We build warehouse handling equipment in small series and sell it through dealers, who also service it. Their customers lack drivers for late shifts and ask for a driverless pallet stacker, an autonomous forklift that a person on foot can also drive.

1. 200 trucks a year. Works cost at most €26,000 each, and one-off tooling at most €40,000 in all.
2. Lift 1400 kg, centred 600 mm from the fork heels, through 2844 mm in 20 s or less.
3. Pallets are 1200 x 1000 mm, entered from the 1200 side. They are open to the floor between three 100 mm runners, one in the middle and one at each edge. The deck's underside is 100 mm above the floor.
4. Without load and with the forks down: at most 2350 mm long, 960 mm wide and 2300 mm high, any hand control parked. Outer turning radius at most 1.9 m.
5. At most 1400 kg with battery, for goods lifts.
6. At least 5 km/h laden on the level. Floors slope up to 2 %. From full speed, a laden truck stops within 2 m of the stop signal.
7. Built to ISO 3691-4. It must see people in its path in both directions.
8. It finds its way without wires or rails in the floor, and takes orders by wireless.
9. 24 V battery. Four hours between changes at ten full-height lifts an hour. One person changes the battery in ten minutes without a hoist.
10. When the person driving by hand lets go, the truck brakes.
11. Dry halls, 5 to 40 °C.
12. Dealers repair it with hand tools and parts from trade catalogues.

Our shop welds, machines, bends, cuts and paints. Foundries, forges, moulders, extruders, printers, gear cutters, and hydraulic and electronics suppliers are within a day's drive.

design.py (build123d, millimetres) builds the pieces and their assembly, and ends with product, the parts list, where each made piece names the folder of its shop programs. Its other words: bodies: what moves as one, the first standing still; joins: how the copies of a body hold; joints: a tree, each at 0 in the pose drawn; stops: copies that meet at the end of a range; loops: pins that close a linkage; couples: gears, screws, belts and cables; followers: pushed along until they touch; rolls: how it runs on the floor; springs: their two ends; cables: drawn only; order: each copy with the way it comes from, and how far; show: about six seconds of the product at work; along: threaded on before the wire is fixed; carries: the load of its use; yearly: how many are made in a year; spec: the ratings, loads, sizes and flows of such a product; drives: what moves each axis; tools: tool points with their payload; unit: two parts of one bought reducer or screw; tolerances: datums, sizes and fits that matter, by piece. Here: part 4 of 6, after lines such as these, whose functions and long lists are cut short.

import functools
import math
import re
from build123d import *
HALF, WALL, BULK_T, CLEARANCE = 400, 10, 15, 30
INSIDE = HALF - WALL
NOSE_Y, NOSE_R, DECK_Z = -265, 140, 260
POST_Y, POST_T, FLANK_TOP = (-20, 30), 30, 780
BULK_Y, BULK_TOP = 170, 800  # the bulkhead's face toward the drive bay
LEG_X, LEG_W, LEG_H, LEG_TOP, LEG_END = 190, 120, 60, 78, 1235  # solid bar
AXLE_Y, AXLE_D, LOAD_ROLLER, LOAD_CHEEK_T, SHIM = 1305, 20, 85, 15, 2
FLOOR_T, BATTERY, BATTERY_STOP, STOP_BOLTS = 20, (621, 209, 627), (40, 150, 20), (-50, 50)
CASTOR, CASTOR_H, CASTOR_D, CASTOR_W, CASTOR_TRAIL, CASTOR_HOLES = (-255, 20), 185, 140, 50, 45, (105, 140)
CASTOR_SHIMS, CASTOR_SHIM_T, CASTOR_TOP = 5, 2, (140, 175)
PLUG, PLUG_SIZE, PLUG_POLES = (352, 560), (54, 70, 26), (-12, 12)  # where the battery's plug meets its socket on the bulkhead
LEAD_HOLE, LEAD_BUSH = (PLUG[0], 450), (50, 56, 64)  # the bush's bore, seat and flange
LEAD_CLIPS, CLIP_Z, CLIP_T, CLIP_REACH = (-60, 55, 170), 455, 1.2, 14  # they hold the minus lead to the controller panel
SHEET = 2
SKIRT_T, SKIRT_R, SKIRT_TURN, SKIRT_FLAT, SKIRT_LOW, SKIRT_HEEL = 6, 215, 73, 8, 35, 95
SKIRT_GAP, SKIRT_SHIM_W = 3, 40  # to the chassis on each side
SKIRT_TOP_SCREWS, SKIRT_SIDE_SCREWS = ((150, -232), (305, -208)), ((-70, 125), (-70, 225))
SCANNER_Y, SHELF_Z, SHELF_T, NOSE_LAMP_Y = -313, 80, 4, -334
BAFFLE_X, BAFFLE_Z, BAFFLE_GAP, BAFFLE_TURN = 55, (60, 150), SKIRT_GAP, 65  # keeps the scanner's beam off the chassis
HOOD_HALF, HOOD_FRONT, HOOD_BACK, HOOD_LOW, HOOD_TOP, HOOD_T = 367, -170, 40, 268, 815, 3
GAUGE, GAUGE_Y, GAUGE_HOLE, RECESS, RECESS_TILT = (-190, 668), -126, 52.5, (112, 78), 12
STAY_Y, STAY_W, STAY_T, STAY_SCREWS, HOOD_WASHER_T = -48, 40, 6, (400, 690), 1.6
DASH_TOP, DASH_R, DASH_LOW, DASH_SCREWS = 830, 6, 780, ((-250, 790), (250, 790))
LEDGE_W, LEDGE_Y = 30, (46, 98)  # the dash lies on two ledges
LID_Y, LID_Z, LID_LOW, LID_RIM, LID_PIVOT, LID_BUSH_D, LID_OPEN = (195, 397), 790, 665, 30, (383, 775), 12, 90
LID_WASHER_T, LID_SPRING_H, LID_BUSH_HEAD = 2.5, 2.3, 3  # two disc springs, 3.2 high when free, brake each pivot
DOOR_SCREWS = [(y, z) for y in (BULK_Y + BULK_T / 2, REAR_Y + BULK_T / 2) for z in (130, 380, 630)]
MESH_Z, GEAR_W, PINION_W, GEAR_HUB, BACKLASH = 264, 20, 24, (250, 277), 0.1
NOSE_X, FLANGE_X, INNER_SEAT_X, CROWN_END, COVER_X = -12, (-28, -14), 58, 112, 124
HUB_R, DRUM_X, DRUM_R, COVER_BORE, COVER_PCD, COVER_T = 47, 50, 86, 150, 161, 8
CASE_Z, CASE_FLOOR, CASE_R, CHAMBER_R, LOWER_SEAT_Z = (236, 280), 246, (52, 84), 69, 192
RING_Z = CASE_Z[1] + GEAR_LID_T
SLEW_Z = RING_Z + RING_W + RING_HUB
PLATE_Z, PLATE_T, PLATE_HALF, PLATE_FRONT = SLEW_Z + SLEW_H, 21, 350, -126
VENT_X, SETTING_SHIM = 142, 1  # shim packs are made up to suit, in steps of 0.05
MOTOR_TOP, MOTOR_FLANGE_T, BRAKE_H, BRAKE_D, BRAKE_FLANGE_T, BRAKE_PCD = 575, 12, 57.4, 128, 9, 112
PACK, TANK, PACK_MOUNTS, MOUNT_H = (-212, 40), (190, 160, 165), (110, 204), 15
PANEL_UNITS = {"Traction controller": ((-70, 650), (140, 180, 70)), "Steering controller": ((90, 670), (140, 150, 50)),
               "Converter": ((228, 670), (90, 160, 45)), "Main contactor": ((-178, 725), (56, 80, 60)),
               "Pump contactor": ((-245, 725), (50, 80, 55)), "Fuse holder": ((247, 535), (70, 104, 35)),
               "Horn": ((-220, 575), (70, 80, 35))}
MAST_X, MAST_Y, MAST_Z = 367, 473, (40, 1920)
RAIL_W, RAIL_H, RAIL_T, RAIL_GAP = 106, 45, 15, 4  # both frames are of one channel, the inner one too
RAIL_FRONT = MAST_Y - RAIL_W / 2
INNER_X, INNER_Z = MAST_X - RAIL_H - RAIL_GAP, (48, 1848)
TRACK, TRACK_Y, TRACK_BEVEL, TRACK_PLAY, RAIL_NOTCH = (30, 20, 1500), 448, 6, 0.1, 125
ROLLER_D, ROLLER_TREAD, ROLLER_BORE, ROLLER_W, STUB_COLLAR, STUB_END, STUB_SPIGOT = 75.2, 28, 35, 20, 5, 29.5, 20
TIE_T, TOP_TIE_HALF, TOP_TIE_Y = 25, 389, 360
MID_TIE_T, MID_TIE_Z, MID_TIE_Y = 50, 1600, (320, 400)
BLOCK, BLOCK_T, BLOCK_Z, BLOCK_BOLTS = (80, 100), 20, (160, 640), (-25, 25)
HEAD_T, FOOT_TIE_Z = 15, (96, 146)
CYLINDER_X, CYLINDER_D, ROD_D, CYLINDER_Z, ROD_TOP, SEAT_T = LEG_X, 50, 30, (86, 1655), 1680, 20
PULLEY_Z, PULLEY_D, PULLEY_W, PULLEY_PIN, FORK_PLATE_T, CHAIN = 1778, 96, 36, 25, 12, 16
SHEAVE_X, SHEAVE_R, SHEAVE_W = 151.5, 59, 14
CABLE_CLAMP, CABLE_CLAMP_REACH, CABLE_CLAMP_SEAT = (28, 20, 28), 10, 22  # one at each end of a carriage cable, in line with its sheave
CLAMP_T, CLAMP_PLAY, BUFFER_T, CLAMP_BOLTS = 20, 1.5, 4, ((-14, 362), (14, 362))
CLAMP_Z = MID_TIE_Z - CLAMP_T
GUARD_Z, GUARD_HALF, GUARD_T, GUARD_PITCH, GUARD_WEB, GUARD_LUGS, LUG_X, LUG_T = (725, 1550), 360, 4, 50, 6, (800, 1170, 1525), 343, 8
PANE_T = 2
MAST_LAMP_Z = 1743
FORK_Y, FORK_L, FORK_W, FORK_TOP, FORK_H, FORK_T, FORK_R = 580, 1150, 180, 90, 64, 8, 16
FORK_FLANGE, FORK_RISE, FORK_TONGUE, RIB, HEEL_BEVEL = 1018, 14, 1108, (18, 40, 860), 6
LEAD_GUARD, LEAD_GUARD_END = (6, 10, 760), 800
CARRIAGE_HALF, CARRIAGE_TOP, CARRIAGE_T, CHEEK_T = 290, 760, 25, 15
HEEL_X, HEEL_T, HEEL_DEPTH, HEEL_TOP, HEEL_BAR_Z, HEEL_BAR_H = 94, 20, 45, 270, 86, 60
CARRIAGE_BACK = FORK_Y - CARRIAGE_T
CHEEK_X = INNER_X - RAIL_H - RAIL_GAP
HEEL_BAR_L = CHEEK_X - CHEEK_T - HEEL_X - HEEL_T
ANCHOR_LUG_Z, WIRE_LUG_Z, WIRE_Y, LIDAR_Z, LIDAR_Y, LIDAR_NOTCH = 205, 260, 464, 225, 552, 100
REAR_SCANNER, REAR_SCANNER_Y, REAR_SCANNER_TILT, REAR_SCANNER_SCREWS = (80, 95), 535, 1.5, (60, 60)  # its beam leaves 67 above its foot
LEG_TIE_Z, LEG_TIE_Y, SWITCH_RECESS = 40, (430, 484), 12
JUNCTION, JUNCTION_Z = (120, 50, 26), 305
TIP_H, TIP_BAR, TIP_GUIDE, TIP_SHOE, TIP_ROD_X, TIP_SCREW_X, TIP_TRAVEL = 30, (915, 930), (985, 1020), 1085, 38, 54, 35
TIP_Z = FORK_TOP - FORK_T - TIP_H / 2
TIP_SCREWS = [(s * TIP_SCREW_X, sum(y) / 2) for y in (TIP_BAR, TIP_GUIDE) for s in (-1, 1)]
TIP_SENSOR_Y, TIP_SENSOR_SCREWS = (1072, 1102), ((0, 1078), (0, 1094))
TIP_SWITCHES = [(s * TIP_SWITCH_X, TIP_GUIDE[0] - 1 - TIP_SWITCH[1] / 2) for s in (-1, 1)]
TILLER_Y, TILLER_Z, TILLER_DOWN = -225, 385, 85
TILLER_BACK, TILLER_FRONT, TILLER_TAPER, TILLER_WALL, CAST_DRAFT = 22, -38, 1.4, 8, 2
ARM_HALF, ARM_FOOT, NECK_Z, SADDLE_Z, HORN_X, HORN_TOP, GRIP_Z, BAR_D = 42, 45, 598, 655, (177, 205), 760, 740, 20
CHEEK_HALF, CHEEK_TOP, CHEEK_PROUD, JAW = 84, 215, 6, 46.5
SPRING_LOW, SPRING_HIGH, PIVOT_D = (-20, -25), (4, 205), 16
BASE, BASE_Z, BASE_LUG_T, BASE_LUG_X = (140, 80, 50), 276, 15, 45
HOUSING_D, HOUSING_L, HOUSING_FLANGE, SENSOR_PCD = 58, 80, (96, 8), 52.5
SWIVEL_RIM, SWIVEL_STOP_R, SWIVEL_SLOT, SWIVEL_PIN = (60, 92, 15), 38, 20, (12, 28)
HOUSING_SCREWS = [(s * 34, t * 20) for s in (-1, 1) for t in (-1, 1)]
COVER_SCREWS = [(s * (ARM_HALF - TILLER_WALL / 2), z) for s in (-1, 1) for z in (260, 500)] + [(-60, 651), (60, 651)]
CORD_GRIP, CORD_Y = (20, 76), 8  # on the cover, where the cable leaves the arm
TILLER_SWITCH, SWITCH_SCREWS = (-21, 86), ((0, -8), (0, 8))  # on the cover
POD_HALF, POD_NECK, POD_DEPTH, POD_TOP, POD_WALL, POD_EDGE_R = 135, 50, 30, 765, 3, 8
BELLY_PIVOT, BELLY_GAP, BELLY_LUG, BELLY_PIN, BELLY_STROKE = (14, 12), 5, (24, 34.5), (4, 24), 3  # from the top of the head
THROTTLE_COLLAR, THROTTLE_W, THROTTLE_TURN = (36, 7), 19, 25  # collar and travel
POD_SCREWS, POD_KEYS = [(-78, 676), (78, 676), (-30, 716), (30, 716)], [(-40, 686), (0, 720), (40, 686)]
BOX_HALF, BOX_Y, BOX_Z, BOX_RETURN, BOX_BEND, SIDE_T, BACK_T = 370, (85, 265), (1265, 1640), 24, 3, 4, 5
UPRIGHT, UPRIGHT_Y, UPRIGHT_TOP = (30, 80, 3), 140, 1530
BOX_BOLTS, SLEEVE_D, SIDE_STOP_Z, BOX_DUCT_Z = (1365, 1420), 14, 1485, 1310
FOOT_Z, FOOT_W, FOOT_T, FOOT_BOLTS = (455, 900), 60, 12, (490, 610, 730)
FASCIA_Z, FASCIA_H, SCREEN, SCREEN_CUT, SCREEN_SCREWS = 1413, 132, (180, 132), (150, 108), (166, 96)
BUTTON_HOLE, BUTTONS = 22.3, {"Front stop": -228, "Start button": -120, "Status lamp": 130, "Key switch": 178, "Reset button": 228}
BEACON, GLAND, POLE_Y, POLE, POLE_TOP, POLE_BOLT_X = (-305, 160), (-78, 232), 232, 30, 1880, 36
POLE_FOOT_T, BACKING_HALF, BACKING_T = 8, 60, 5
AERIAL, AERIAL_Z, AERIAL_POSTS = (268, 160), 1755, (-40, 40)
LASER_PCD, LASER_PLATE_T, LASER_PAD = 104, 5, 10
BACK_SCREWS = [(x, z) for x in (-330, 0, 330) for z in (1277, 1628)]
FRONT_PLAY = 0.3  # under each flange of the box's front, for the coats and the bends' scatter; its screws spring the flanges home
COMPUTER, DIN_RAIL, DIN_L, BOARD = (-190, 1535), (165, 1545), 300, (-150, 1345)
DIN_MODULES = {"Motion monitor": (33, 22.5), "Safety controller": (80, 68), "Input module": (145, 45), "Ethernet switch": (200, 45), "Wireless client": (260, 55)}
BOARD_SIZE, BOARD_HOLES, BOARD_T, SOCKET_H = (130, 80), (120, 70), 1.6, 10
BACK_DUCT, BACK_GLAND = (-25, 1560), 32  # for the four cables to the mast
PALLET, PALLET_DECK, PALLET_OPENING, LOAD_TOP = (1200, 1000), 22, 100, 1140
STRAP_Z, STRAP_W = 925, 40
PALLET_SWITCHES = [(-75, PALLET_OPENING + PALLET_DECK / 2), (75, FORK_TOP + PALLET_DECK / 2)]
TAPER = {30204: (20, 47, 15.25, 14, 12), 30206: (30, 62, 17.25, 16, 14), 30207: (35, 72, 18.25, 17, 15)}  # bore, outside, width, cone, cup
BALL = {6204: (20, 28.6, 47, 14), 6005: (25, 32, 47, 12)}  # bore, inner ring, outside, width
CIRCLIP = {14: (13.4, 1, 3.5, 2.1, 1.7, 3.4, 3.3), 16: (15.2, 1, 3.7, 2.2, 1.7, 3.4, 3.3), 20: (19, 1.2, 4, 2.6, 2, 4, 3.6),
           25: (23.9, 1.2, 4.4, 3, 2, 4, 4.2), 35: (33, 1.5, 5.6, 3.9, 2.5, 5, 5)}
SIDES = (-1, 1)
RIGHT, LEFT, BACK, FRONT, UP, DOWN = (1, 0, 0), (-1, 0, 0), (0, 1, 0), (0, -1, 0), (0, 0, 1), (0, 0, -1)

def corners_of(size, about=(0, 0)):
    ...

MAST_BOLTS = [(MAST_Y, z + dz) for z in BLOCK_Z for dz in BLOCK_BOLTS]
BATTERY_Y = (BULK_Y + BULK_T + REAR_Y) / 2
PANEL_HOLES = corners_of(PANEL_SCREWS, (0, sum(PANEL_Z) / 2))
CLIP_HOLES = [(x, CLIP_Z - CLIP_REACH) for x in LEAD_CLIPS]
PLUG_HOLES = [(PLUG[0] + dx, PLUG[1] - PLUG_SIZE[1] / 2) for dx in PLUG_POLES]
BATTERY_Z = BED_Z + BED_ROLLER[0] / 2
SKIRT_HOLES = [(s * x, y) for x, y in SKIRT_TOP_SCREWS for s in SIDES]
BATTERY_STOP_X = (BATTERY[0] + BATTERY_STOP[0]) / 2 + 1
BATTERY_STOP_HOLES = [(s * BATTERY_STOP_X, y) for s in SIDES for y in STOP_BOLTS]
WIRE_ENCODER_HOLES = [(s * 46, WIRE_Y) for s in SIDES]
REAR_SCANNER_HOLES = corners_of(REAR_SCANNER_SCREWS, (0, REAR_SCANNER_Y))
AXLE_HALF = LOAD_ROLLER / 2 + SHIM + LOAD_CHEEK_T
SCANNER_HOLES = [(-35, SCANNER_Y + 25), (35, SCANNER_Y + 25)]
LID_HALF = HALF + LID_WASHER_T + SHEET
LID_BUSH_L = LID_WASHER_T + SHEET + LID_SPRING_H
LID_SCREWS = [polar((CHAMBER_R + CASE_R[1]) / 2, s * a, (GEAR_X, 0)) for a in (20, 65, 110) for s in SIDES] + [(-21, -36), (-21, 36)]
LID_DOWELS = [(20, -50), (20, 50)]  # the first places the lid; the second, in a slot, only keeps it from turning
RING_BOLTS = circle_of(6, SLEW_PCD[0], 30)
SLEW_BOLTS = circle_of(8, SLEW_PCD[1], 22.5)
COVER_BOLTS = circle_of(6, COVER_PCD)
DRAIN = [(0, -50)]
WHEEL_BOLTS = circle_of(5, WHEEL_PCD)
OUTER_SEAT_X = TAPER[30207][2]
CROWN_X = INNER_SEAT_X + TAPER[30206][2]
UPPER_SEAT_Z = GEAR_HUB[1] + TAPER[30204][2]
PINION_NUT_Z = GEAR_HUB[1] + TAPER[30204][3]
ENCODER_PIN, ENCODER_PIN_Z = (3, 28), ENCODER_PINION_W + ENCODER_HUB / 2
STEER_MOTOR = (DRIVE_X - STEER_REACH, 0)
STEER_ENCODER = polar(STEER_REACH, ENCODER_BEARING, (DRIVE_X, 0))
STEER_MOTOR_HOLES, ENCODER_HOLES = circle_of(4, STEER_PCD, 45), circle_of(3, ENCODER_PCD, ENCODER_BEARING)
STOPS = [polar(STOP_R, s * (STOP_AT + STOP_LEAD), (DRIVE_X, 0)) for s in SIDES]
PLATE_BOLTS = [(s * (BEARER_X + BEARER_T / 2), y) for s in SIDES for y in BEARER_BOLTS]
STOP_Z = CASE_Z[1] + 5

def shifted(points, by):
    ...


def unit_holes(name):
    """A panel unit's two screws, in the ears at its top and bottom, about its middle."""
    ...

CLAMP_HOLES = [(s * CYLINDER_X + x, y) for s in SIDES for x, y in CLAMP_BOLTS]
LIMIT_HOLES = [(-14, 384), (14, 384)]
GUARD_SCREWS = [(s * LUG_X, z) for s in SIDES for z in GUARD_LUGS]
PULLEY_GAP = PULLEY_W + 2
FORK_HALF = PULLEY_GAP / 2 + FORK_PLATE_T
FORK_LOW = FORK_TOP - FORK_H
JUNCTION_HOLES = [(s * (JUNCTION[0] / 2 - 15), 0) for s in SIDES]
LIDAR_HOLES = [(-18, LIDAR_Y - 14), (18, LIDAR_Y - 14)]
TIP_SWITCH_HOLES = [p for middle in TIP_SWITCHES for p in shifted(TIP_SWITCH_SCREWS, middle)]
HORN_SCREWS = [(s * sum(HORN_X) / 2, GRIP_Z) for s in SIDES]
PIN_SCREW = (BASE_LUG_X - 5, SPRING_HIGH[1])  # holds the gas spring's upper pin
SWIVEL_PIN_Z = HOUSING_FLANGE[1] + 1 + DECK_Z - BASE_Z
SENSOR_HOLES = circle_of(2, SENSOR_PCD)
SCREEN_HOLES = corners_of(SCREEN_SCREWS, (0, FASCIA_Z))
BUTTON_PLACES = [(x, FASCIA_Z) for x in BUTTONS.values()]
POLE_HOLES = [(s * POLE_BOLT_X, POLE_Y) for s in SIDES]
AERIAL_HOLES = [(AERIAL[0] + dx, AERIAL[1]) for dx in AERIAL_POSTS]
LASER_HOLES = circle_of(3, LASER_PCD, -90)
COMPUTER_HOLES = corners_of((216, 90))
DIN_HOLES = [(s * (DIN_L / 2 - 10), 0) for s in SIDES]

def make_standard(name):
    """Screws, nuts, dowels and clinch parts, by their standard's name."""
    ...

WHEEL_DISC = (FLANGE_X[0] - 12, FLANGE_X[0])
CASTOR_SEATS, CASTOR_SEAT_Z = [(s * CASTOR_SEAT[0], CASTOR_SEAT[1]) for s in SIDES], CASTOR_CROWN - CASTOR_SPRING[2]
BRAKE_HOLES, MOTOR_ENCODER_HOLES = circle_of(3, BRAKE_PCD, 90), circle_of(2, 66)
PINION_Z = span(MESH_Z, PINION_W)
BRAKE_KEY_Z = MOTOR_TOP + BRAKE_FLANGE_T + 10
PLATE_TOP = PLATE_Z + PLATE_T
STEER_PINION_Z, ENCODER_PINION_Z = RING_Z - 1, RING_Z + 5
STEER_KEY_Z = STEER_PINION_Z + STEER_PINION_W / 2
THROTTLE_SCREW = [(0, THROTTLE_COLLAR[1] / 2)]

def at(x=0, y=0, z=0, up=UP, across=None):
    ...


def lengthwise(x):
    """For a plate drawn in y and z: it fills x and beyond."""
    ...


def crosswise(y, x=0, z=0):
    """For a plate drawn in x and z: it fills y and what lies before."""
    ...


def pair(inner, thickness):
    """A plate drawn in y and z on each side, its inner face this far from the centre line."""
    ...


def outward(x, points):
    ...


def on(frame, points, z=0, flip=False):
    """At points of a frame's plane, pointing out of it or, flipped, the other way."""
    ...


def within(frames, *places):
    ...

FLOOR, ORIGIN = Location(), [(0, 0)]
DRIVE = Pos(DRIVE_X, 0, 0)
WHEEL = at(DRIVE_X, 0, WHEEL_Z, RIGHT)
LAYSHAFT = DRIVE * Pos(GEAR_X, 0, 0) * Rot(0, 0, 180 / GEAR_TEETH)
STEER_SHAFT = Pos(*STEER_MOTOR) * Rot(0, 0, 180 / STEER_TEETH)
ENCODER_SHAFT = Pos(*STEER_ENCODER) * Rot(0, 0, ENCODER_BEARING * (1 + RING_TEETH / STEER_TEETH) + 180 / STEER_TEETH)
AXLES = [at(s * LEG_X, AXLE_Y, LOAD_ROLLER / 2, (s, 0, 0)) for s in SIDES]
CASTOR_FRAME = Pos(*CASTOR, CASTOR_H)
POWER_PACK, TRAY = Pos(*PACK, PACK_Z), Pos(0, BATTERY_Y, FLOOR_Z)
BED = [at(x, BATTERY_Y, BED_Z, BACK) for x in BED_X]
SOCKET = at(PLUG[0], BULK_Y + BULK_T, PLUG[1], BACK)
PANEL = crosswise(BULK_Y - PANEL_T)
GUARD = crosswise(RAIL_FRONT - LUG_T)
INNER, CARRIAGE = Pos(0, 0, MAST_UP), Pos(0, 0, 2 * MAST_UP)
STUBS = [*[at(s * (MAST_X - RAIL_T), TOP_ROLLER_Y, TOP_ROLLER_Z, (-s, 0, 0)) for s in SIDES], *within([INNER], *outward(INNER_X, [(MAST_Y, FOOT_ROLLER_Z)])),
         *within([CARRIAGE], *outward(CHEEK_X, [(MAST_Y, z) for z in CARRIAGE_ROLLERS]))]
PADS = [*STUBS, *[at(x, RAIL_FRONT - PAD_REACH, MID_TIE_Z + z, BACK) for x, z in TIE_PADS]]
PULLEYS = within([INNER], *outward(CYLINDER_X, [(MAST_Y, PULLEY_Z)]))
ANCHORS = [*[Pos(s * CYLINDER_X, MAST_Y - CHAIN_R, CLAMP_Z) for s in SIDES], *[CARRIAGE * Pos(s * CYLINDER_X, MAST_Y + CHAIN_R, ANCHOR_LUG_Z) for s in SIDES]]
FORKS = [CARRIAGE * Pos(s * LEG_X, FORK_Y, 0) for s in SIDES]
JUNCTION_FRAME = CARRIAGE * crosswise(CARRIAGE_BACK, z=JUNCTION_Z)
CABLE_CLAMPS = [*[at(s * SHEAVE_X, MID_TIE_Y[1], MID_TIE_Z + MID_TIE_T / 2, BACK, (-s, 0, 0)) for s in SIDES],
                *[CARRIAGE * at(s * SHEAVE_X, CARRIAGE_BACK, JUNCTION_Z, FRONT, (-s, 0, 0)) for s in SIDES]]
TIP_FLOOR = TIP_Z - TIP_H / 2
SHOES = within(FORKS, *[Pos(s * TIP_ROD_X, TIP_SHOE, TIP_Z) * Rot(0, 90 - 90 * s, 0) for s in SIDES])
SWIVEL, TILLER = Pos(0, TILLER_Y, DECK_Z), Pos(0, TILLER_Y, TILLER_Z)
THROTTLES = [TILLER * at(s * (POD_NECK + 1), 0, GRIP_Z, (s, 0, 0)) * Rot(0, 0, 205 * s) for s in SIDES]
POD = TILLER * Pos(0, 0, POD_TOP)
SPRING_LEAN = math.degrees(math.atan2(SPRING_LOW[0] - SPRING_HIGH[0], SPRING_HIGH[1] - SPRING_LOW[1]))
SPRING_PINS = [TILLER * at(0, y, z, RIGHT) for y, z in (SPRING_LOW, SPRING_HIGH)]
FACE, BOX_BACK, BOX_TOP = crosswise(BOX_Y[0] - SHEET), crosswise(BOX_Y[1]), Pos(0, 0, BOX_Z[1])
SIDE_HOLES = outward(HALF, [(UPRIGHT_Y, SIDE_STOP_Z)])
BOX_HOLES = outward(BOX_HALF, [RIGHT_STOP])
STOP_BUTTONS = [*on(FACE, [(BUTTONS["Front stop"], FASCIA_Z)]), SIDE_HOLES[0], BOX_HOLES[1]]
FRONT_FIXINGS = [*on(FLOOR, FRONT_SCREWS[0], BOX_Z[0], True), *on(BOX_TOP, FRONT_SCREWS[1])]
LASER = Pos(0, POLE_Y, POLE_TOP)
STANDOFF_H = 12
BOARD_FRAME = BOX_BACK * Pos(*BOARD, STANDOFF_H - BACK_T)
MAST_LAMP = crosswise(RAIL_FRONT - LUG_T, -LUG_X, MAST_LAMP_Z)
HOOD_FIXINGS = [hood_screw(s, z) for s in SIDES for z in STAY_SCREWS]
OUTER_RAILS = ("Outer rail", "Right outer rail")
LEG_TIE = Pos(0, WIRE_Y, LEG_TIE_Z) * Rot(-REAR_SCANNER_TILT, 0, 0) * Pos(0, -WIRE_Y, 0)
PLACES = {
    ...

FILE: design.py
    "Dash ledge": [Pos(s * (INSIDE - LEDGE_W / 2), 0, DASH_LOW - WALL) for s in SIDES],
    "Leg tie": [LEG_TIE], "Rear scanner": on(LEG_TIE, [(0, REAR_SCANNER_Y)], WALL), "Rear scanner screw": on(LEG_TIE, REAR_SCANNER_HOLES, 0, True),
    "Cylinder seat": [Pos(s * CYLINDER_X, MAST_Y, LEG_TOP) for s in SIDES],
    "Load cheek": [Pos(s * LEG_X, AXLE_Y, LOAD_ROLLER / 2) * place for s in SIDES for place in pair(AXLE_HALF - LOAD_CHEEK_T, LOAD_CHEEK_T)],
    # Load rollers and castor
    "Load roller": AXLES, "Load roller tread": AXLES, "Roller spacer": AXLES, "Load axle": AXLES,
    "Roller bearing": within(AXLES, at(z=BALL[6204][3] - LOAD_ROLLER / 2, up=DOWN), at(z=LOAD_ROLLER / 2 - BALL[6204][3])),
    "Roller shim": within(AXLES, at(z=-LOAD_ROLLER / 2, up=DOWN), at(z=LOAD_ROLLER / 2)),
    "Axle pin": [Pos(s * (LEG_X + AXLE_HALF - LOAD_CHEEK_T / 2), AXLE_Y, LOAD_ROLLER / 2 - 22) for s in SIDES],
    **{name: [CASTOR_FRAME] for name in ("Castor top", "Castor fork", "Castor arm")}, "Castor spring": on(CASTOR_FRAME, CASTOR_SEATS, CASTOR_SEAT_Z),
    "Castor shim": [CASTOR_FRAME * Pos(0, 0, k * CASTOR_SHIM_T) for k in range(CASTOR_SHIMS)],
    "Castor wheel": [at(CASTOR[0], CASTOR[1] + CASTOR_TRAIL, CASTOR_D / 2, RIGHT)],
    "Castor bolt": on(FLOOR, corners_of(CASTOR_HOLES, CASTOR), CASTOR_H - 10, True),
    # Gearbox
    "Gearbox housing": [DRIVE], "Gearbox lid": [DRIVE * Pos(0, 0, CASE_Z[1])], "Gearbox cover": [WHEEL * Pos(0, 0, COVER_X)],
    "Wheel shaft": [WHEEL], "Wheel centre": [WHEEL], "Tyre": [WHEEL], "Crown wheel": [WHEEL],
    "Outer wheel bearing": on(WHEEL, ORIGIN, OUTER_SEAT_X, True), "Inner wheel bearing": on(WHEEL, ORIGIN, INNER_SEAT_X),
    "Shaft seal": on(WHEEL, ORIGIN, NOSE_X + 1), "Crown shim": on(WHEEL, ORIGIN, CROWN_X), "Shaft nut": on(WHEEL, ORIGIN, CROWN_END),
    "Cover ring": on(WHEEL, ORIGIN, COVER_X - 3.7), "Cover screw": on(WHEEL, COVER_BOLTS, COVER_X + COVER_T), "Oil plug": on(WHEEL, DRAIN, COVER_X + COVER_T),
    "Wheel bolt": on(WHEEL, WHEEL_BOLTS, WHEEL_DISC[0], True),
    "Bevel pinion": [LAYSHAFT], "Gear spacer": on(LAYSHAFT, ORIGIN, LOWER_SEAT_Z + TAPER[30204][2]),
    "Pinion bearing": [*on(LAYSHAFT, ORIGIN, LOWER_SEAT_Z), *on(LAYSHAFT, ORIGIN, UPPER_SEAT_Z, True)],
    "Pinion shim": [*on(LAYSHAFT, ORIGIN, LOWER_SEAT_Z, True), *on(LAYSHAFT, ORIGIN, UPPER_SEAT_Z)], "Pinion nut": on(LAYSHAFT, ORIGIN, PINION_NUT_Z),
    "Helical gear": on(LAYSHAFT, ORIGIN, MESH_Z), "Gear key": on(LAYSHAFT, ORIGIN, MESH_Z),
    "Lid dowel": on(DRIVE, LID_DOWELS, CASE_Z[1] - 10), "Lid screw": on(DRIVE, LID_SCREWS, RING_Z - 7), "Vent plug": on(DRIVE, [(VENT_X, 0)], RING_Z),
    # Steering and traction motor
    "Steering ring": on(DRIVE, ORIGIN, RING_Z), "Slewing inner ring": on(DRIVE, ORIGIN, SLEW_Z), "Slewing outer ring": on(DRIVE, ORIGIN, SLEW_Z),
    "Drive plate": [Pos(0, 0, PLATE_Z)], "Steering stop": on(FLOOR, STOPS, STOP_Z), "Slewing bolt": on(DRIVE, SLEW_BOLTS, PLATE_TOP), "Plate bolt": on(FLOOR, PLATE_BOLTS, PLATE_TOP),
    "Traction motor": [DRIVE], "Traction rotor": [DRIVE], "Motor bolt": on(DRIVE, RING_BOLTS, PLATE_Z + MOTOR_FLANGE_T),
    "Motor pinion": on(DRIVE, ORIGIN, MESH_Z), "Pinion key": on(DRIVE, ORIGIN, MESH_Z), "Pinion circlip": on(DRIVE, ORIGIN, PINION_Z[0], True),
    "Brake": on(DRIVE, ORIGIN, MOTOR_TOP), "Brake disc": on(DRIVE, ORIGIN, MOTOR_TOP + BRAKE_FLANGE_T), "Brake key": on(DRIVE, ORIGIN, BRAKE_KEY_Z),
    "Brake screw": on(DRIVE, BRAKE_HOLES, MOTOR_TOP + BRAKE_H),
    "Motor encoder": on(DRIVE, ORIGIN, MOTOR_TOP + BRAKE_H), "Motor encoder hub": on(DRIVE, ORIGIN, MOTOR_TOP + BRAKE_H),
    "Hub screw": [DRIVE * at(9, 0, MOTOR_TOP + BRAKE_H + 34, RIGHT), SWIVEL * at(16.5, 0, -HOUSING_L - 32, RIGHT)],
    "Motor encoder screw": on(DRIVE, MOTOR_ENCODER_HOLES, MOTOR_TOP + BRAKE_H + 3),
    "Steering motor": [Pos(*STEER_MOTOR)], "Steering shaft": [STEER_SHAFT], "Steering pinion": on(STEER_SHAFT, ORIGIN, STEER_PINION_Z),
    "Steering key": on(STEER_SHAFT, ORIGIN, STEER_KEY_Z), "Steering circlip": on(STEER_SHAFT, ORIGIN, STEER_PINION_Z, True),
    "Steering motor screw": on(Pos(*STEER_MOTOR), STEER_MOTOR_HOLES, PLATE_TOP + 10),
    "Steering encoder": [Pos(*STEER_ENCODER)], "Encoder shaft": [ENCODER_SHAFT], "Encoder pinion": on(ENCODER_SHAFT, ORIGIN, ENCODER_PINION_Z),
    "Encoder pin": [ENCODER_SHAFT * at(-ENCODER_PIN[1] / 2, 0, ENCODER_PINION_Z + ENCODER_PIN_Z, RIGHT)],
    "Steering encoder screw": on(Pos(*STEER_ENCODER), ENCODER_HOLES, PLATE_TOP + 6),
    # Power pack, controllers and battery
    "Rubber mount": on(FLOOR, corners_of(PACK_MOUNTS, PACK), PLATE_TOP), "Pack screw": on(POWER_PACK, corners_of(PACK_MOUNTS), 12),
    "Power pack": [POWER_PACK],
    "Controller panel": [crosswise(BULK_Y)], "Panel screw": on(PANEL, PANEL_HOLES),
    "Lead clip": on(PANEL, CLIP_HOLES), "Clip screw": on(PANEL, CLIP_HOLES, 2 * CLIP_T), "Lead bush": on(crosswise(BULK_Y + BULK_T), [LEAD_HOLE]),
    **{name: on(PANEL, [middle]) for name, (middle, _) in PANEL_UNITS.items()},
    "Unit screw": on(PANEL, [p for name, (middle, _) in PANEL_UNITS.items() for p in shifted(unit_holes(name), middle)], 4),
    "Battery roller": BED, "Battery roller spindle": BED, "Battery": [Pos(0, BATTERY_Y, BATTERY_Z)],
    "Battery stop": on(TRAY, [(s * BATTERY_STOP_X, 0) for s in SIDES]), "Battery stop bolt": on(TRAY, BATTERY_STOP_HOLES, BATTERY_STOP[2]),
    "Battery socket": [SOCKET], "Battery plug": [SOCKET], "Plug screw": [at(x, BULK_Y + BULK_T + PLUG_SIZE[2], z, BACK) for x, z in PLUG_HOLES],
    # Outer mast
    **{name: [at(s * MAST_X, MAST_Y, MAST_Z[0], across=(0, s, 0))] for name, s in zip(OUTER_RAILS, SIDES)},
    "Top tie": [Pos(0, 0, MAST_Z[1] - TIE_T)], "Middle tie": [Pos(0, 0, MID_TIE_Z)],
    "Mast block": outward(MAST_X, [(MAST_Y, z) for z in BLOCK_Z]), "Mast shim": outward(MAST_X + BLOCK_T, [(MAST_Y, z) for z in BLOCK_Z]),
    "Mast bolt": outward(HALF, MAST_BOLTS),
    "Guard lug": on(crosswise(RAIL_FRONT), [*GUARD_SCREWS, (-LUG_X, MAST_LAMP_Z)]),
    "Mast guard": [GUARD], "Guard pane": on(GUARD, ORIGIN, GUARD_T), "Guard washer": on(GUARD, GUARD_SCREWS, GUARD_T + PANE_T),
    "Guard screw": on(GUARD, GUARD_SCREWS, GUARD_T + PANE_T + HOOD_WASHER_T),
    "Mast lamp": [MAST_LAMP], "Mast lamp lens": on(MAST_LAMP, ORIGIN, 12),
    "Cylinder barrel": [at(s * CYLINDER_X, MAST_Y, 0, across=(-s, 0, 0)) for s in SIDES],
    "Cylinder washer": on(FLOOR, [(s * CYLINDER_X, MAST_Y) for s in SIDES], CLAMP_Z - BUFFER_T),
    "Cylinder clamp": [Pos(s * CYLINDER_X, 0, CLAMP_Z) for s in SIDES], "Clamp bolt": on(FLOOR, CLAMP_HOLES, MID_TIE_Z + MID_TIE_T),
    "Chain anchor": ANCHORS, "Anchor nut": within(ANCHORS, at(up=DOWN)), "Anchor lock nut": within(ANCHORS, at(z=CLAMP_T)),
    "Limit switch": on(FLOOR, [(0, LIMIT_HOLES[0][1])], MID_TIE_Z, True), "Limit screw": on(FLOOR, LIMIT_HOLES, MID_TIE_Z - 40, True),
    "Wire encoder": on(LEG_TIE, ORIGIN, WALL), "Wire encoder screw": on(LEG_TIE, WIRE_ENCODER_HOLES, WALL + 5),
    # Inner mast
    "Inner rail": [INNER * at(s * INNER_X, MAST_Y, INNER_Z[0], across=(0, s, 0)) for s in SIDES],
    "Rail track": [INNER * at(s * INNER_X, TRACK_Y, INNER_Z[1] + HEAD_T - TRACK[2], across=(0, s, 0)) for s in SIDES],
    "Mast head": on(INNER, [(0, MAST_Y)], INNER_Z[1]), "Foot tie": [INNER * crosswise(RAIL_FRONT + RAIL_T)],
    "Pulley plate": [INNER * Pos(s * CYLINDER_X, MAST_Y, PULLEY_Z) * place for s in SIDES for place in pair(PULLEY_GAP / 2, FORK_PLATE_T)],
    **{name: on(INNER, [(s * CYLINDER_X, MAST_Y) for s in SIDES], z) for name, z in (("Rod seat", ROD_TOP), ("Cylinder rod", 0), ("Rod screw", ROD_TOP + SEAT_T))},
    "Chain pulley": PULLEYS, "Pulley pin": PULLEYS, "Pulley bush": within(PULLEYS, at(z=-15)),
    "Cable sheave": within(PULLEYS, at(z=SHEAVE_X - CYLINDER_X)), "Pulley circlip": within(PULLEYS, at(z=FORK_HALF)),
    "Roller stub": STUBS, "Thrust pad": PADS, "Pad shim": within(PADS, at(z=STUB_END)),
    "Guide roller": within(STUBS, at(z=STUB_COLLAR)), "Roller circlip": within(STUBS, at(z=STUB_COLLAR + ROLLER_W)),
    # Carriage and forks
    "Carriage plate": [CARRIAGE * crosswise(FORK_Y)], "Carriage cheek": within([CARRIAGE], *pair(CHEEK_X - CHEEK_T, CHEEK_T)),
    "Heel rib": within([CARRIAGE], *pair(HEEL_X, HEEL_T)),
    "Heel bar": on(CARRIAGE, [(s * (HEEL_X + HEEL_T + HEEL_BAR_L / 2), CARRIAGE_BACK - HEEL_DEPTH / 2) for s in SIDES], HEEL_BAR_Z + HEEL_BAR_H / 2),
    "Anchor lug": on(CARRIAGE, [(s * CYLINDER_X, 0) for s in SIDES], ANCHOR_LUG_Z), "Wire lug": on(CARRIAGE, ORIGIN, WIRE_LUG_Z),
    "Lidar shelf": on(CARRIAGE, ORIGIN, LIDAR_Z), "Pallet laser": [CARRIAGE * at(0, LIDAR_Y, LIDAR_Z, DOWN, LEFT)], "Lidar screw": on(CARRIAGE, LIDAR_HOLES, LIDAR_Z + FORK_T),
    "Junction box": [JUNCTION_FRAME], "Junction screw": on(JUNCTION_FRAME, JUNCTION_HOLES, JUNCTION[2] - 6),
    "Cable clamp": CABLE_CLAMPS, "Cable clamp screw": within(CABLE_CLAMPS, at(CABLE_CLAMP_REACH, z=CABLE_CLAMP_SEAT)),
    "Pallet switch": on(CARRIAGE * crosswise(FORK_Y - SWITCH_RECESS), PALLET_SWITCHES), "Pallet switch nut": on(CARRIAGE * crosswise(CARRIAGE_BACK), PALLET_SWITCHES),
    "Fork": FORKS, "Fork rib": within(FORKS, *[crosswise(RIB[2], s * (FORK_W / 2 - FORK_T - RIB[0] / 2), FORK_LOW + RIB[1] / 2) for s in SIDES]),
    "Lead guard": [fork * crosswise(LEAD_GUARD_END, -s * (FORK_W / 2 - FORK_T - RIB[0] + LEAD_GUARD[0] / 2), FORK_LOW + RIB[1] + LEAD_GUARD[1] / 2) for s, fork in zip(SIDES, FORKS)],
    "Tip plate": within(FORKS, at(z=TIP_FLOOR - 8)), "Tip guide": within(FORKS, at(0, sum(TIP_GUIDE) / 2, TIP_Z)), "Tip bar": within(FORKS, at(0, sum(TIP_BAR) / 2, TIP_Z)),
    "Tip screw": within(FORKS, *on(FLOOR, TIP_SCREWS, FORK_TOP)), "Tip shoe": SHOES, "Tip rod": within(SHOES, at(up=BACK)), "Tip spring": within(SHOES, at(up=FRONT)),
    "Tip switch": within(FORKS, *on(FLOOR, TIP_SWITCHES, TIP_FLOOR)), "Tip switch screw": within(FORKS, *on(FLOOR, TIP_SWITCH_HOLES, TIP_FLOOR - 8, True)),
    "Photosensor": within(FORKS, at(z=TIP_FLOOR)), "Photosensor screw": within(FORKS, *on(FLOOR, TIP_SENSOR_SCREWS, TIP_FLOOR - 8, True)),
    "Pallet": on(CARRIAGE, [(0, FORK_Y + 5)], FORK_TOP), "Cartons": on(CARRIAGE, [(0, FORK_Y + 5)], FORK_TOP + PALLET_DECK),
    "Load strap": on(CARRIAGE, [(0, FORK_Y + 5)], STRAP_Z),
    # Skirt and covers
    "Skirt band": [FLOOR], "Skirt top": [Pos(0, 0, DECK_Z)], "Skirt shelf": [Pos(0, 0, SHELF_Z - SHELF_T)],
    "Skirt baffle": [at(s * (HALF - NOSE_R), NOSE_Y + NOSE_R, sum(BAFFLE_Z) / 2, (0, 0, s), (s, 0, 0)) for s in SIDES],
    "Skirt top screw": on(FLOOR, SKIRT_HOLES, DECK_Z + SKIRT_T), "Skirt side screw": outward(HALF + SKIRT_GAP + SKIRT_T, SKIRT_SIDE_SCREWS),
    "Skirt shim": pair(HALF, SKIRT_GAP),
    "Nose scanner": [Pos(0, SCANNER_Y, SHELF_Z)], "Scanner display": [Pos(0, SCANNER_Y, SHELF_Z)], "Scanner screw": on(FLOOR, SCANNER_HOLES, SHELF_Z - SHELF_T, True),
    "Nose lamp": [Pos(0, NOSE_LAMP_Y, DECK_Z + SKIRT_T)], "Nose lamp nut": on(FLOOR, [(0, NOSE_LAMP_Y)], DECK_Z, True),
    "Hood": [FLOOR], "Hood washer": HOOD_FIXINGS, "Hood screw": within(HOOD_FIXINGS, at(z=HOOD_WASHER_T)),
    "Gauge": on(crosswise(GAUGE_Y), [GAUGE]), "Gauge nut": on(crosswise(GAUGE_Y), [GAUGE], -HOOD_T, True),
    "Dash": [FLOOR], "Dash screw": on(crosswise(BULK_Y + BULK_T + SHEET), DASH_SCREWS, 0, True),
    "Battery lid": [FLOOR], "Lid washer": outward(HALF, [LID_PIVOT]), "Lid spring": outward(LID_HALF, [LID_PIVOT]), "Lid bush": outward(HALF, [LID_PIVOT]),
    "Lid pivot screw": outward(HALF + LID_BUSH_L + LID_BUSH_HEAD, [LID_PIVOT]),
    "Battery door": pair(HALF, SHEET), "Door screw": outward(HALF + SHEET, DOOR_SCREWS),
    # Tiller
    "Tiller housing": [SWIVEL], "Tiller spindle": [SWIVEL], "Housing screw": on(SWIVEL, HOUSING_SCREWS, -WALL, True),
    "Spindle bearing": [*on(SWIVEL, ORIGIN, HOUSING_FLANGE[1] - BALL[6005][3]), *on(SWIVEL, ORIGIN, BALL[6005][3] - HOUSING_L, True)],
    "Spindle circlip": on(SWIVEL, ORIGIN, -HOUSING_L, True),
    "Tiller sensor": on(SWIVEL, ORIGIN, -HOUSING_L, True), "Tiller sensor hub": on(SWIVEL, ORIGIN, -HOUSING_L - 4, True), "Tiller sensor screw": on(SWIVEL, SENSOR_HOLES, -HOUSING_L - 26, True),
    "Tiller base": [Pos(0, TILLER_Y, BASE_Z)], "Swivel pin": [Pos(SWIVEL_STOP_R, TILLER_Y, BASE_Z + SWIVEL_PIN_Z)],
    "Base lug": within([TILLER], *pair(BASE_LUG_X - BASE_LUG_T, BASE_LUG_T)), "Pivot bush": within([TILLER], *outward(BASE_LUG_X, ORIGIN)),
    "Tiller cam": [TILLER * lengthwise(BASE_LUG_T - BASE_LUG_X)],
    "Tiller": [TILLER], "Tiller pin": [TILLER * at(up=RIGHT)], "Tiller circlip": within([TILLER], *outward(CHEEK_HALF, ORIGIN)),
    "Gas spring rod": [TILLER * Pos(0, *SPRING_LOW) * Rot(SPRING_LEAN, 0, 0)], "Gas spring tube": [TILLER * Pos(0, *SPRING_HIGH) * Rot(SPRING_LEAN + 180, 0, 0)],
    "Spring pin": within(SPRING_PINS, at(z=-BASE_LUG_X)),
    **{name: within([pin], at(z=-4.5, up=DOWN), at(z=4.5)) for name, pin in zip(("Lower sleeve", "Upper sleeve"), SPRING_PINS)},
    "Tiller cover": [TILLER * crosswise(TILLER_BACK + SHEET)], "Tiller cover screw": on(TILLER * crosswise(TILLER_BACK + SHEET), COVER_SCREWS, 0, True),
    "Cord grip": on(TILLER * crosswise(TILLER_BACK), [CORD_GRIP]), "Cord grip screw": on(TILLER * crosswise(TILLER_BACK + SHEET), [CORD_GRIP], 0, True),
    "Tiller switch": on(TILLER * crosswise(TILLER_BACK), [TILLER_SWITCH]),
    "Tiller switch screw": on(TILLER * crosswise(TILLER_BACK + SHEET), shifted(SWITCH_SCREWS, TILLER_SWITCH), 0, True),
    "Grip bar": [TILLER * at(0, 0, GRIP_Z, RIGHT)], "Grip": within([TILLER], *outward(POD_NECK + 29, [(0, GRIP_Z)])),
    "Bar screw": on(TILLER * crosswise(BAR_D / 2 + 12), HORN_SCREWS, 0, True), "Pin screw": on(TILLER * crosswise(SPRING_HIGH[0] + 4 + 12), [PIN_SCREW], 0, True),
    "Throttle hub": THROTTLES, "Throttle": within(THROTTLES, at(z=THROTTLE_COLLAR[1] + 0.1)), "Throttle screw": within(THROTTLES, at(-THROTTLE_COLLAR[0] / 2, *THROTTLE_SCREW[0], LEFT)),
    "Front shell": [TILLER], "Back shell": [TILLER], "Shell screw": on(TILLER * crosswise(5), POD_SCREWS, 0, True),
    "Belly switch": [POD], "Belly plunger": [POD], "Belly cap": [POD], "Belly pin": within([POD], *outward(BELLY_LUG[0], [BELLY_PIVOT])),
    "Head key": on(TILLER * crosswise(POD_DEPTH), POD_KEYS, 0, True), "Head key nut": on(TILLER * crosswise(POD_DEPTH - POD_WALL), POD_KEYS),
    # Uprights and control box
    "Upright": [at(s * (HALF - UPRIGHT[0] / 2), UPRIGHT_Y, FLANK_TOP, across=(s, 0, 0)) for s in SIDES],
    "Upright plug": [Pos(s * (HALF - UPRIGHT[0] / 2), UPRIGHT_Y, UPRIGHT_TOP) for s in SIDES],
    "Upright sleeve": outward(HALF - UPRIGHT[0], [(UPRIGHT_Y, z) for z in BOX_BOLTS]),
    "Upright foot": pair(HALF, FOOT_T), "Foot screw": outward(HALF + FOOT_T, [(UPRIGHT_Y, z) for z in FOOT_BOLTS]),
    "Box shell": [FLOOR], "Box side": pair(BOX_HALF - SIDE_T, SIDE_T), "Pole backing": on(BOX_TOP, ORIGIN, -SHEET - BACKING_T), "Fascia": [crosswise(BOX_Y[0])],
    "Box bolt": outward(HALF, [(UPRIGHT_Y, z) for z in BOX_BOLTS]), "Box nut": within(outward(BOX_HALF - SIDE_T, [(UPRIGHT_Y, z) for z in BOX_BOLTS]), at(up=DOWN)),
    "Clinch nut": [*on(BOX_BACK, BACK_SCREWS, SHEET), *within(FRONT_FIXINGS, at(z=-SHEET, up=DOWN))], "Box front": [FLOOR], "Front screw": within(FRONT_FIXINGS, at(z=SHEET + FRONT_PLAY)),
    "Box back": [BOX_BACK * Pos(0, 0, -BACK_T)], "Back screw": on(BOX_BACK, BACK_SCREWS, -BACK_T, True),
    "Screen": on(FACE, [(0, FASCIA_Z)]), "Screen glass": on(FACE, [(0, FASCIA_Z)]), "Screen screw": on(FACE, SCREEN_HOLES, -2 * SHEET, True),
    "Stop button": STOP_BUTTONS, "Stop button head": STOP_BUTTONS, "Blanking plug": [SIDE_HOLES[1], BOX_HOLES[0]],
    "Back gland": on(BOX_BACK, [BACK_DUCT], -BACK_T, True), "Back gland nut": on(BOX_BACK, [BACK_DUCT]),
    **{name: on(FACE, [(x, FASCIA_Z)]) for name, x in BUTTONS.items() if name != "Front stop"},

    "Button nut": [*on(FACE, BUTTON_PLACES, -2 * SHEET, True), *within(SIDE_HOLES, at(z=-UPRIGHT[2], up=DOWN)), *on(BOX_TOP, [BEACON, GLAND], -SHEET, True),
                   *within(BOX_HOLES, at(z=-SIDE_T, up=DOWN))],
    "Beacon": on(BOX_TOP, [BEACON]), "Beacon lens": on(BOX_TOP, [BEACON], 60), "Cable gland": on(BOX_TOP, [GLAND]),
    "Aerial": on(FLOOR, [AERIAL], AERIAL_Z), "Aerial grommet": on(BOX_TOP, [AERIAL], -SHEET),
    "Aerial post": on(BOX_TOP, AERIAL_HOLES), "Aerial screw": on(BOX_TOP, AERIAL_HOLES, -SHEET, True),
    "Pole foot": on(BOX_TOP, [(0, POLE_Y)]), "Laser pole": on(BOX_TOP, [(0, POLE_Y)], POLE_FOOT_T), "Laser plate": [LASER],
    "Pole bolt": on(BOX_TOP, POLE_HOLES, POLE_FOOT_T), "Pole nut": on(BOX_TOP, POLE_HOLES, -SHEET - BACKING_T, True),
    "Levelling spring": on(LASER, LASER_HOLES, LASER_PLATE_T), "Levelling screw": on(LASER, LASER_HOLES, 0, True),
    "Navigation laser": on(LASER, ORIGIN, LASER_PLATE_T + LASER_PAD), "Laser head": on(LASER, ORIGIN, LASER_PLATE_T + LASER_PAD),
    "Computer": on(BOX_BACK, [COMPUTER]), "Computer screw": on(BOX_BACK, shifted(COMPUTER_HOLES, COMPUTER), 3),
    "DIN rail": on(BOX_BACK, [DIN_RAIL]), "Rail screw": on(BOX_BACK, shifted(DIN_HOLES, DIN_RAIL), 1),
    **{name: on(BOX_BACK, [(x, DIN_RAIL[1])]) for name, (x, _) in DIN_MODULES.items()},
    "Standoff": on(BOX_BACK, corners_of(BOARD_HOLES, BOARD), -BACK_T), "Interface board": [BOARD_FRAME], "Board screw": on(BOARD_FRAME, corners_of(BOARD_HOLES), BOARD_T),
}
# The two rings of a bearing stand in one place.
RACES = {"Roller bearing": "Roller bearing race", "Spindle bearing": "Spindle bearing race", "Guide roller": "Guide roller race",
         "Outer wheel bearing": "Outer wheel cone", "Inner wheel bearing": "Inner wheel cone", "Pinion bearing": "Pinion cone"}
PLACES |= {race: PLACES[bearing] for bearing, race in RACES.items()}

# Screws in the drive unit, the mast, the forks and all pivots are set with threadlocker.
STANDARD = {
    "Castor bolt": "ISO4017 M10x35", "Cover screw": "ISO4762 M6x20", "Wheel bolt": "ISO4017 M12x25", "Lid dowel": "ISO2338 8x24", "Lid screw": "ISO4762 M6x30",
    "Slewing bolt": "ISO4762 M8x40", "Plate bolt": "ISO4762 M12x40", "Motor bolt": "ISO4762 M8x70", "Brake screw": "ISO4762 M6x70", "Motor encoder screw": "ISO4762 M4x10",
    "Steering motor screw": "ISO4762 M6x25", "Steering encoder screw": "ISO4762 M5x16", "Pack screw": "ISO4762 M8x20",
    "Panel screw": "ISO4762 M8x20", "Unit screw": "ISO4762 M6x10", "Plug screw": "ISO4762 M6x35", "Mast bolt": "ISO4017 M16x30", "Guard screw": "ISO7380 M6x14",
    "Clamp bolt": "ISO4762 M12x70", "Anchor nut": "ISO4032 M16", "Anchor lock nut": "ISO4035 M16", "Limit screw": "ISO4762 M5x50", "Wire encoder screw": "ISO4762 M6x16",
    "Rod screw": "ISO4762 M10x40", "Lidar screw": "ISO4762 M4x16", "Tip screw": "ISO10642 M6x45", "Photosensor screw": "ISO4762 M3x12", "Skirt top screw": "ISO7380 M8x16",
    "Skirt side screw": "ISO7380 M8x20", "Scanner screw": "ISO4762 M5x12", "Hood screw": "ISO7380 M6x12", "Dash screw": "ISO7380 M6x12", "Lid pivot screw": "ISO7380 M8x20",
    "Door screw": "ISO7380 M6x10", "Housing screw": "ISO4762 M6x18", "Lid washer": "NYLON M12", "Battery stop bolt": "ISO4762 M10x35", "Tiller sensor screw": "ISO4762 M3x30",
    "Tiller switch screw": "ISO7380 M4x10", "Tiller cover screw": "ISO7380 M4x10", "Bar screw": "ISO4026 M5x12", "Pin screw": "ISO4026 M5x12", "Shell screw": "TAPPING 3.5x16", "Foot screw": "ISO7380 M10x25",
    "Box bolt": "ISO7380 M8x45", "Box nut": "ISO7040 M8", "Clinch nut": "CLINCH M5", "Back screw": "ISO7380 M5x10", "Screen screw": "ISO4762 M4x10", "Aerial screw": "ISO4762 M6x12",
    "Pole bolt": "ISO4762 M8x25", "Pole nut": "ISO7040 M8", "Levelling screw": "ISO4762 M6x25", "Computer screw": "ISO4762 M4x8", "Rail screw": "ISO7380 M4x6",
    "Standoff": f"STANDOFF M3x{STANDOFF_H}", "Board screw": "ISO4762 M3x6", "Hub screw": "ISO4026 M3x4", "Throttle screw": "ISO4026 M4x8", "Junction screw": "ISO4762 M5x30",
    "Cord grip screw": "ISO7380 M4x10", "Front screw": "ISO7380 M5x10", "Tip switch screw": "ISO4762 M3x12", "Rear scanner screw": "ISO7380 M5x16", "Clip screw": "ISO7380 M4x10",
    "Cable clamp screw": "ISO4762 M5x30",
}


def placed(name, piece=None):
    piece = make_standard(STANDARD[name]) if piece is None else piece
    return [place * piece for place in PLACES[name]]


# ---------------------------------------------------------------- what the pieces are

RED, BLACK, GREY, ZINC, STEEL = "#b81e1a paint", "#17181a paint", "#2c3033 paint", "zinc steel", "ground steel"
S235, S355, DC01, C45, TURNING_STEEL = "mild steel S235", "structural steel S355", "steel DC01", "steel C45", "free-cutting steel 11SMnPb30"
GEAR_STEEL, TOUGH_STEEL, ACETAL = "case-hardening steel 16MnCr5", "alloy steel 42CrMo4", "acetal (POM)"

MADE = {name: (material, finish) for material, finish, names in (
    (S235, RED, ["Nose band", "Bulkhead", "Rear bulkhead", "Dash ledge", "Corner post", "Drive bearer", "Hood stay", "Castor plate", "Leg tie", "Box side"]),
    (S355, RED, ["Side plate", "Sill bar", "Deck", "Battery floor", "Leg", "Cylinder seat", "Load cheek", "Tiller base", "Base lug", "Tiller cam", "Pole backing"]),
    (TOUGH_STEEL, RED, ["Tiller spindle"]),
    (DC01, RED, ["Battery lid", "Box shell", "Box front"]),
    (S235, GREY, ["Skirt band", "Skirt top", "Skirt shelf"]),
    (DC01, GREY, ["Skirt baffle", "Dash", "Battery door", "Fascia"]),
    (S355, BLACK, [*OUTER_RAILS, "Inner rail", "Rail track", "Top tie", "Middle tie", "Mast block", "Guard lug", "Cylinder clamp", "Mast head", "Foot tie", "Pulley plate", "Rod seat", "Roller stub",
                   "Carriage plate", "Carriage cheek", "Heel rib", "Heel bar", "Anchor lug", "Wire lug", "Lidar shelf", "Fork", "Fork rib", "Mast guard", "Drive plate", "Upright foot"]),
    (S235, BLACK, ["Upright", "Upright sleeve", "Pole foot", "Laser pole", "Laser plate", "Tip plate", "Lead guard", "Battery stop"]),
    (C45, ZINC, ["Load axle", "Pulley pin", "Chain pulley", "Tiller pin"]),
    (TOUGH_STEEL, ZINC, ["Steering stop"]),
    (TURNING_STEEL, ZINC, ["Roller spacer", "Lid bush", "Tiller housing"]),
    (S235, ZINC, ["Tip guide", "Tip bar", "Tip shoe", "Mast shim", "Castor shim", "Skirt shim"]),
    (TURNING_STEEL, "steel", ["Gear spacer"]),
    (C45, "steel", ["Gearbox lid", "Gearbox cover", "Steering ring"]),
    (GEAR_STEEL, STEEL, ["Motor pinion", "Helical gear", "Steering pinion"]),
    (TOUGH_STEEL, STEEL, ["Wheel shaft"]),
    ("ductile iron", GREY, ["Gearbox housing"]),
    ("spring steel", "steel", ["Tip spring"]),
    ("aluminium A356", RED, ["Tiller"]),
    ("aluminium 5052-H32", "aluminium", ["Controller panel"]),
    ("aluminium 5052-H32", RED, ["Box back", "Tiller cover"]),
    ("aluminium 6061-T6", "aluminium", ["Grip bar"]),
    (ACETAL, "white plastic", ["Encoder pinion", "Cable sheave", "Thrust pad"]),
    ("ABS", "#26292b plastic", ["Hood"]),
    ("PC", "clear", ["Guard pane"]),
    ("PA12", "#1b1c1e plastic", ["Front shell", "Back shell"]),
    ("PA12", "#d2401e paint", ["Belly cap"]),
    ("FR4", "green", ["Interface board"]),
) for name in names}

DARK, BEARING_STEEL, RUBBER = "#1b1c1e plastic", "bearing steel 100Cr6", "black rubber"
# Each unit as it is sold, then its pieces: material, finish and grams
BOUGHT = {
    "ribbed tube plug 50 x 30": {"Post plug": ("LDPE", DARK, 8)},
    "ribbed tube plug 80 x 30": {"Upright plug": ("LDPE", DARK, 13)},
    "load roller 85 x 85, polyurethane on steel, seats for two 6204, 1000 kg": {"Load roller": ("steel", "steel", 1050), "Load roller tread": ("polyurethane", "#b8742c plastic", 270)},
    "BEARING 6204": {"Roller bearing": (BEARING_STEEL, STEEL, 70), "Roller bearing race": (BEARING_STEEL, STEEL, 36)},
    "BEARING 6005": {"Spindle bearing": (BEARING_STEEL, STEEL, 52), "Spindle bearing race": (BEARING_STEEL, STEEL, 28)},
    "shim ring DIN 988 20 x 28 x 2": {"Roller shim": ("steel", "steel", 5)},
    "shim ring DIN 988 17 x 24 x 1": {"Pad shim": ("steel", "steel", 2)},
    "shim rings DIN 988 37 x 47, pack of 1 mm": {"Pinion shim": ("steel", "steel", 5)},
    "shim rings DIN 988 30 x 42, pack of 1 mm": {"Crown shim": ("steel", "steel", 5)},
    "hardened dowel pin 8 m6 x 90, steel, ISO 8734": {"Spring pin": ("hardened steel", STEEL, 35)},
    "hardened dowel pin 12 m6 x 28, steel, ISO 8734": {"Swivel pin": ("hardened steel", STEEL, 25)},
    "two disc springs DIN 2093 C, 25 x 12.2 x 0.7, in series, 515 N": {"Lid spring": ("spring steel", "blackened steel", 4)},
    "spring pin ISO 8752 6 x 50": {"Axle pin": ("spring steel", "blackened steel", 7)},
    "spring pin ISO 8752 4 x 24": {"Belly pin": ("spring steel", "blackened steel", 1.5)},
    "spring pin ISO 8752 3 x 28": {"Encoder pin": ("spring steel", "blackened steel", 1)},
    "spring-loaded swivel castor, top plate 175 x 140, 140 x 50 polyurethane, 600 kg, 2900 N as fitted, 160 N/mm, travel 8": {
        "Castor top": ("steel", ZINC, 1400), "Castor fork": ("steel", ZINC, 2700), "Castor arm": ("steel", ZINC, 1350), "Castor spring": ("spring steel", "#2a56a8 paint", 170),
        "Castor wheel": ("polyurethane", "#b8742c plastic", 2300)},
    "drive wheel 230 x 90, polyurethane on cast iron, 5 holes on 76, 1200 kg": {"Wheel centre": ("cast iron", GREY, 5400), "Tyre": ("polyurethane", "#b8742c plastic", 1450)},
    "spiral bevel reducer set 7:41, module 3.4, case-hardened and lapped, splined hub, 350 N m": {"Crown wheel": (GEAR_STEEL, STEEL, 1450), "Bevel pinion": (GEAR_STEEL, STEEL, 380)},
    "tapered roller bearing 30207, 35 x 72 x 18.25": {"Outer wheel bearing": (BEARING_STEEL, STEEL, 110), "Outer wheel cone": (BEARING_STEEL, STEEL, 220)},
    "tapered roller bearing 30206, 30 x 62 x 17.25": {"Inner wheel bearing": (BEARING_STEEL, STEEL, 76), "Inner wheel cone": (BEARING_STEEL, STEEL, 154)},
    "tapered roller bearing 30204, 20 x 47 x 15.25": {"Pinion bearing": (BEARING_STEEL, STEEL, 42), "Pinion cone": (BEARING_STEEL, STEEL, 80)},
    "rotary shaft seal 50 x 72 x 8, type A, nbr": {"Shaft seal": ("rubber NBR", RUBBER, 28)},
    "ORING 146x2.5": {"Cover ring": ("rubber NBR", RUBBER, 3)},
    "parallel key DIN 6885 A 6 x 6 x 25": {"Gear key": (C45, "steel", 7)},
    "parallel key DIN 6885 A 6 x 6 x 20": {"Steering key": (C45, "steel", 5)},
    "parallel key DIN 6885 A 5 x 5 x 20": {"Pinion key": (C45, "steel", 4)},
    "parallel key DIN 6885 A 6 x 6 x 16": {"Brake key": (C45, "steel", 4)},
    "self-locking slotted nut GUK M25 x 1.5": {"Shaft nut": ("steel", ZINC, 36)},
    "self-locking slotted nut GUK M17 x 1": {"Pinion nut": ("steel", ZINC, 18)},
    "screw plug DIN 908 M12 x 1.5 with seal": {"Oil plug": ("steel", ZINC, 11)},
    "vent plug M12 x 1.5 with seal and sintered filter": {"Vent plug": ("brass", "brass", 11)},
    "sealed four-point slewing bearing 130 x 240 x 25, 90 kN static": {"Slewing inner ring": (BEARING_STEEL, "blackened steel", 2400), "Slewing outer ring": (BEARING_STEEL, "blackened steel", 3600)},
    "induction motor 24 V 1.5 kW, 2950 rpm, 5 N m, 15 N m peak": {"Traction motor": ("aluminium", "aluminium", 14500), "Traction rotor": ("steel", "steel", 4700)},
    "spring-applied brake 16 N m, 24 V 30 W, bore 20, 128 x 57.4 with flange": {"Brake": ("steel", ZINC, 3200), "Brake disc": ("steel", "steel", 255)},
    "two-channel hollow-shaft safety encoder 24 V, 1024 lines, PL d, bore 10": {"Motor encoder": ("aluminium", DARK, 180), "Motor encoder hub": ("steel", "steel", 40)},
    "brushless gear motor 24 V 300 W, planetary reducer 40:1, 35 N m, 70 N m peak, 75 rpm": {"Steering motor": ("steel", BLACK, 4600), "Steering shaft": ("steel", "steel", 330)},
    "two-channel multi-turn absolute encoder 24 V, PL d, shaft 10 with cross hole": {"Steering encoder": ("aluminium", "aluminium", 380), "Encoder shaft": ("steel", "steel", 45)},
    "rubber mount 25 x 15, M8 stud and M8 thread": {"Rubber mount": ("rubber NR", RUBBER, 32)},
    "hydraulic power pack 24 V 3 kW, 12 l/min, relief 160 bar, check valve, proportional lowering valve with a 0.8 A coil, 5 l tank": {"Power pack": ("steel", BLACK, 22000)},
    "AC motor controller 24 V 250 A, CANopen, with safe torque off, precharge, and brake, valve, horn and contactor outputs": {"Traction controller": ("aluminium", DARK, 1700)},
    "steering controller 24 V 45 A, CANopen, with safe torque off and precharge": {"Steering controller": ("aluminium", DARK, 900)},
    "isolated converter 24 V to 24 V 300 W, fused, with remote on/off and undervoltage cut-off": {"Converter": ("aluminium", "aluminium", 900)},
    "sealed contactor 24 V 500 A with mirror contact, coil 12 W": {"Main contactor": ("plastic", DARK, 480)},
    "contactor 24 V 250 A, coil 12 W": {"Pump contactor": ("plastic", DARK, 560)},
    "fuse holder with fuses 355 A, 40 A, 20 A and 5 A": {"Fuse holder": ("plastic", DARK, 260)},
    "horn 24 V 2 A": {"Horn": ("steel", BLACK, 220)},
    "lead-acid traction battery 24 V 240 Ah in a steel tray with pull handle, capped posts": {"Battery": ("steel", GREY, 210000)},
    "battery plug and socket 24 V 350 A, keyed, with pull loop": {"Battery socket": ("plastic", "grey plastic", 210), "Battery plug": ("plastic", "grey plastic", 240)},
    "steel conveyor roller 25 x 140 on ball bearings, spindle 10 x 170, 150 kg": {"Battery roller": ("steel", ZINC, 260), "Battery roller spindle": ("steel", ZINC, 135)},
    "signal lamp 24 V 3 W, amber, M6 stud": {"Mast lamp": ("plastic", DARK, 50), "Mast lamp lens": ("PC", "#ffb02e plastic", 30)},
    "flashing beacon 24 V 6 W, amber, M22 neck": {"Beacon": ("plastic", DARK, 160), "Beacon lens": ("PC", "#ffb02e plastic", 70)},
    "single-acting hydraulic cylinder 40/30 x 1422, burst valve, 200 bar": {"Cylinder barrel": ("steel", BLACK, 9300), "Cylinder rod": ("steel", "chrome", 8900)},
    "rubber washer 50 x 62 x 5": {"Cylinder washer": ("rubber NBR", RUBBER, 6)},
    "leaf chain anchor M16 with pin, for LH1044": {"Chain anchor": ("steel", ZINC, 190)},
    "inductive limit switch 24 V, 40 x 40": {"Limit switch": ("plastic", "#e0b020 plastic", 130)},
    "two-channel draw-wire encoder 24 V, 3 m, PL d": {"Wire encoder": ("aluminium", "aluminium", 750)},
    "wrapped bush 25 x 28 x 30": {"Pulley bush": ("steel, PTFE lined", "steel", 28)},
    "sealed mast roller bearing 35 x 75.2 x 28, in grades of 0.4 to suit the rail": {"Guide roller": (BEARING_STEEL, STEEL, 510), "Guide roller race": (BEARING_STEEL, STEEL, 160)},
    **{f"shaft circlip DIN 471 {d} x {CIRCLIP[d][1]}, groove {CIRCLIP[d][0]} x {CIRCLIP[d][1] + 0.1:.1f}": {name: ("spring steel", "blackened steel", grams) for name in names} for d, grams, names in (
        (14, 0.65, ["Pinion circlip"]), (16, 0.75, ["Tiller circlip"]), (20, 1.3, ["Steering circlip"]), (25, 1.8, ["Pulley circlip", "Spindle circlip"]),
        (35, 4, ["Roller circlip"]))},
    "2D laser scanner 24 V 3 W, 270 degrees, 10 m": {"Pallet laser": ("plastic", DARK, 130)},
    "compact safety laser scanner 24 V 6 W, 270 degrees, PL d, with measuring data over Ethernet": {"Rear scanner": ("aluminium", "#e8c020 paint", 800)},
    "photoelectric proximity switch 24 V, M18, background suppression, 5 to 30 mm": {"Pallet switch": ("brass", "nickel", 45)},
    "junction box for ten sensor plugs, 24 V": {"Junction box": ("plastic", DARK, 160)},
    "inductive safety switch 24 V, 12 x 26 x 40, two channels, PL d, senses at 4 mm": {"Tip switch": ("plastic", DARK, 25)},
    "shoulder screw ISO 7379 16 x 100, M12, 12.9": {"Tip rod": ("hardened steel", STEEL, 205)},
    "lock nut M18 x 1": {"Pallet switch nut": ("brass", "nickel", 8)},
    "diffuse photosensor 24 V, 300 mm": {"Photosensor": ("plastic", DARK, 20)},
    "pallet 1200 x 1000, open bottom": {"Pallet": ("pine", "pine", 22000)},
    "18 cartons of goods": {"Cartons": ("card", "#a9835a paint", 180000)},
    "pallet strap 40 mm": {"Load strap": ("fabric", "#2e2640 plastic", 200)},
    "safety laser scanner 24 V 7 W, 275 degrees, PL d": {"Nose scanner": ("aluminium", DARK, 1150), "Scanner display": ("PC", "#e8c020 plastic", 5)},
    "dome lamp 24 V 2 W, white, M22 neck": {"Nose lamp": ("PC", "white plastic", 60)},
    "battery and hour gauge 24 V, 52 mm": {"Gauge": ("plastic", "#34383c plastic", 140)},
    "panel nut M22 x 1.5": {"Button nut": ("plastic", DARK, 2), "Nose lamp nut": ("plastic", DARK, 2)},
    "panel nut M52 x 1.5": {"Gauge nut": ("plastic", DARK, 5)},
    "panel nut M12 x 0.75": {"Head key nut": ("brass", "nickel", 3)},
    "two-channel hollow-shaft angle sensor 24 V, bore 25": {"Tiller sensor": ("plastic", DARK, 90), "Tiller sensor hub": ("steel", "steel", 50)},
    "inductive safety switch 24 V, two channels, senses at 4 mm": {"Tiller switch": ("plastic", DARK, 40)},
    "flanged composite bush 16 x 18 x 12, flange 24": {"Pivot bush": ("steel, PTFE lined", "steel", 6)},
    "gas spring with eyes 10/22, stroke 70, 240 extended, 1000 N": {"Gas spring tube": ("steel", BLACK, 130), "Gas spring rod": ("steel", "chrome", 85)},
    "spacer sleeve 8.2 x 12 x 25, nylon": {"Lower sleeve": ("PA6", DARK, 2)},
    "spacer sleeve 8.2 x 12 x 28, nylon": {"Upper sleeve": ("PA6", DARK, 2)},
    "cord grip for a 6 mm cable, tapped M4": {"Cord grip": ("PA6", DARK, 3)},
    "handle grip 20 x 96": {"Grip": ("TPE", RUBBER, 60)},
    "spring-centred thumb throttle with Hall sensor 5 V, for a 20 mm bar": {"Throttle hub": ("plastic", "#d2401e plastic", 20), "Throttle": ("plastic", "#d2401e plastic", 25)},
    "belly switch 24 V, sprung plunger, 3 mm stroke, for a 16 mm hole": {"Belly switch": ("plastic", DARK, 13), "Belly plunger": ("plastic", DARK, 2)},
    "sealed push button 12 mm, 24 V": {"Head key": ("plastic", "#8d9296 plastic", 8)},
